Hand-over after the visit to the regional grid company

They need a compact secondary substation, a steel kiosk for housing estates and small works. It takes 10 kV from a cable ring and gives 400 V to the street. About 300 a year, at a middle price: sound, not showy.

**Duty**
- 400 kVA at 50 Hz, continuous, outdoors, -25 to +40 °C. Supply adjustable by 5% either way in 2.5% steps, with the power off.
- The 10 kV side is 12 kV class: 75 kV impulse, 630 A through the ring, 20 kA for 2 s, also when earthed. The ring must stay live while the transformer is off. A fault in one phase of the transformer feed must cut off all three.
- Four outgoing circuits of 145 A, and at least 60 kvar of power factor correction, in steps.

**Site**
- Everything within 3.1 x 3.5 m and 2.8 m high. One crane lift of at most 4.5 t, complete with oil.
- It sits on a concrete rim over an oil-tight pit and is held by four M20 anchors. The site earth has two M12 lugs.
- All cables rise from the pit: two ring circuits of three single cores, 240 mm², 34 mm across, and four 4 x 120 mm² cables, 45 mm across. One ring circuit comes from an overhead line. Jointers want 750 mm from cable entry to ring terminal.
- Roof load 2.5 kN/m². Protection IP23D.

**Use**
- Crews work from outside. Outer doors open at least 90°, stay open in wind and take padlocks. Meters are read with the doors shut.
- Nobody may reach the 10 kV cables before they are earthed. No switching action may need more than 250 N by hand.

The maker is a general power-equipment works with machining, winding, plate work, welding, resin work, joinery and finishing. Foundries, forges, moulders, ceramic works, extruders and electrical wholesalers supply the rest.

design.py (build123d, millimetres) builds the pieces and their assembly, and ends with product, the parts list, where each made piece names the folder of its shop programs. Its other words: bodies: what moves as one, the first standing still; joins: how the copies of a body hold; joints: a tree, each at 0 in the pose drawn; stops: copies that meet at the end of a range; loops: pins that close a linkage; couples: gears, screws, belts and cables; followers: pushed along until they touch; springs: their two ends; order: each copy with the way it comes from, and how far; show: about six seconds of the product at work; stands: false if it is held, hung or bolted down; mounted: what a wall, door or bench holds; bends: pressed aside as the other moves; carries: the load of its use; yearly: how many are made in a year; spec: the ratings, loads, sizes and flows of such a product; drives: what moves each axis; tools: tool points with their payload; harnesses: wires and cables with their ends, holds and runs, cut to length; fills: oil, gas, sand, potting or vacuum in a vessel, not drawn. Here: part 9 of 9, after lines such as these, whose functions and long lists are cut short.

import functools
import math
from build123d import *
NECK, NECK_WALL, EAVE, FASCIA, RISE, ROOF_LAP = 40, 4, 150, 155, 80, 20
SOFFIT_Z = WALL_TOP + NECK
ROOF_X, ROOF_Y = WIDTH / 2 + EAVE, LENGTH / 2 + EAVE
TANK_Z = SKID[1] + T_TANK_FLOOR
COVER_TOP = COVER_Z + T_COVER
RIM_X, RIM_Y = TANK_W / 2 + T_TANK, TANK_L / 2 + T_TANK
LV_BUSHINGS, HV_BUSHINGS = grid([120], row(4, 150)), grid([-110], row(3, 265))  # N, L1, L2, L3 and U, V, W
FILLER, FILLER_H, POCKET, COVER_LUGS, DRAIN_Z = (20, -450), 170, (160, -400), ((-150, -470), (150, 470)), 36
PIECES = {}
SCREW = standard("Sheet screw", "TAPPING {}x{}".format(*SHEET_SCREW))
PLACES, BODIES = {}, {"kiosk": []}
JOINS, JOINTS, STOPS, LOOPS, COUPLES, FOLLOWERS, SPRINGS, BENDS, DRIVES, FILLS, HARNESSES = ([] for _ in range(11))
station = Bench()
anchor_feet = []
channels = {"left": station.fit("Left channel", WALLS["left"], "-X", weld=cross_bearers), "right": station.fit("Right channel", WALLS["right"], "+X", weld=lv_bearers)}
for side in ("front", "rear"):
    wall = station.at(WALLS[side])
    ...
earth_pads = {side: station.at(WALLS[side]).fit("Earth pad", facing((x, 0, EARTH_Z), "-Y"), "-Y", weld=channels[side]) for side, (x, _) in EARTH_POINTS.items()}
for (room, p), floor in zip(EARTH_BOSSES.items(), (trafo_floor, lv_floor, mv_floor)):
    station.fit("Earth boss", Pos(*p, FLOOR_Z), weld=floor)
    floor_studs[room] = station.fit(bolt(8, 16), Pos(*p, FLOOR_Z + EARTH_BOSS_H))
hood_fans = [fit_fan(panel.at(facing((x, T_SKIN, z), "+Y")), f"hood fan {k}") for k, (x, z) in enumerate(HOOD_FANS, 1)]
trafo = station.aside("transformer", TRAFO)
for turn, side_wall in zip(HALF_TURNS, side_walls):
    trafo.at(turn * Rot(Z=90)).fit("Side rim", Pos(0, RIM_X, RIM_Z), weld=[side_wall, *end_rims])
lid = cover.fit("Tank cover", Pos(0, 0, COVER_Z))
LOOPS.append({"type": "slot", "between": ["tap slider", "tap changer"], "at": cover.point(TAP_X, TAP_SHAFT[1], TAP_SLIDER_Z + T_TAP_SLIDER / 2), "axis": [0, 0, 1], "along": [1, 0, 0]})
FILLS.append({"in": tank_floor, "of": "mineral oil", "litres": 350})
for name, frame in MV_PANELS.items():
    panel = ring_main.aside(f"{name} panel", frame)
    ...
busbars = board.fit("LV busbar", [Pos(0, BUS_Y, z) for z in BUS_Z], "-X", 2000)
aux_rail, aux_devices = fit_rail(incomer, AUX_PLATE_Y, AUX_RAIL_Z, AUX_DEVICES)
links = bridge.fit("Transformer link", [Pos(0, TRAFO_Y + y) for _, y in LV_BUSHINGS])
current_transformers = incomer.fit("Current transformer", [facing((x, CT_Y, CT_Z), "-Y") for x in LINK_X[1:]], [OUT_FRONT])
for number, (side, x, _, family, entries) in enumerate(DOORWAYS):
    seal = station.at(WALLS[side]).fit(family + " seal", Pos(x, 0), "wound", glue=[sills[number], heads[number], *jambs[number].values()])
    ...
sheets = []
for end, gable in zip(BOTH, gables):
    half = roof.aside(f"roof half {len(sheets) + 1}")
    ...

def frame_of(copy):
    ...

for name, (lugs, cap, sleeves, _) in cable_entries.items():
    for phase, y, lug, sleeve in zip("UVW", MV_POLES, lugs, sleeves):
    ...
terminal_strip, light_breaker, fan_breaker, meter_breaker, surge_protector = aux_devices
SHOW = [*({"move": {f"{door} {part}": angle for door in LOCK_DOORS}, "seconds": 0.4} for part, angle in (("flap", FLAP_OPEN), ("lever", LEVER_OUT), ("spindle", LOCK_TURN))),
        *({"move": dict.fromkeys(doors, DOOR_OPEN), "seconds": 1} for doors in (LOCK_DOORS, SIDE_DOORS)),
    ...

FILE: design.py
product = {
    "name": "Compact secondary substation 10/0.4 kV 400 kVA",
    "yearly": 300,
    "pieces": PIECES,
    "bodies": BODIES,
    "joins": JOINS,
    "joints": JOINTS,
    "stops": STOPS,
    "loops": LOOPS,
    "couples": COUPLES,
    "followers": FOLLOWERS,
    "springs": SPRINGS,
    "bends": BENDS,
    "drives": DRIVES,
    "fills": FILLS,
    # 10 kV, 300 A from the network: "Supply" ring cables, surge arresters, ring switches and MV busbars rated 630 A; "Voltage" to each indicator.
    # 23 A: fuse switch, fuses, "MV cable" U V W, bushings, "Line", "Delta" and "Taps".
    # 400 V, 577 A: coil leads, bushings, links, main breaker, busbars; from them four 250 A feeders ("Outgoing", 145 A each at full load) and three capacitor steps of 36 A ("Step").
    # 400/230 V, 10 A: "Auxiliary supply" from the busbars to the surge protector and the breakers for meters, fans and lights.
    # "Control": meter and controller volts, 5 A from the current transformers, contactor coils, and the thermostat that reads "Oil temperature".
    # "Services": four fans of 50 W from the thermostat, three lamps of 8 W through their door switches, and the heater of 100 W.
    # Earth: tank, neutral, cable screens, earthing switches and both earth bars are bonded to the base, and each leaf to its post.
    "harnesses": HARNESSES,
    "order": station.steps,
    "show": SHOW,
    "stands": False,
    "mounted": [*anchor_feet, *channels.values()],  # the base lies on its foundation, bolted down by four M20 anchors
    "carries": [{"on": sheets, "newtons": 21000}],  # roof load of 2500 N/m2
    "spec": {
        "size": [2 * ROOF_X + 110, 2 * ROOF_Y, SOFFIT_Z + FASCIA + RISE],  # over the roof eyes
        "grams": 3600000,
        "volts": 10000, "amps": 630, "hz": 50, "ka": 20, "bil_kv": 75, "watts_lost": 5070, "cooling": "ONAN", "ip": "IP23D",
        "flows": [{"of": "oil", "bar": 0.3, "in": trafo.point(*FILLER, COVER_TOP + FILLER_H - 30), "out": trafo.point(0, -RIM_Y - 2, TANK_Z + DRAIN_Z), "bore": 15}],  # filler to drain
        "swap": {"pull": [0, 1, 0], "grip": fuses[-1], "release": "fuse cable door", "live": False, "tools": False},
        "mates": [[fuses[0], "HV fuse 292"], ["Fuse clip-1", "HV clips 292", frame_of(fuses[0]).point(0, 0, 0), [0, 0, 1]], [aux_rail, "DIN rail"], [light_breaker, "DIN foot"],
                  ["Meter panel-1", "cutout 96"], ["Meter panel-1", "cutout 72"], [links[0], "bar end 40"], [busbars[0], "bar 40x10"], [current_transformers[0], "CT window 40"],
                  [lid, "tank hole 1/630", trafo.point(*LV_BUSHINGS[0], COVER_TOP), [0, 0, 1]], [lid, "tank hole 24/250", trafo.point(*HV_BUSHINGS[0], COVER_TOP), [0, 0, 1]],
                  [earth_pads["front"], "M12"]],
    },
}
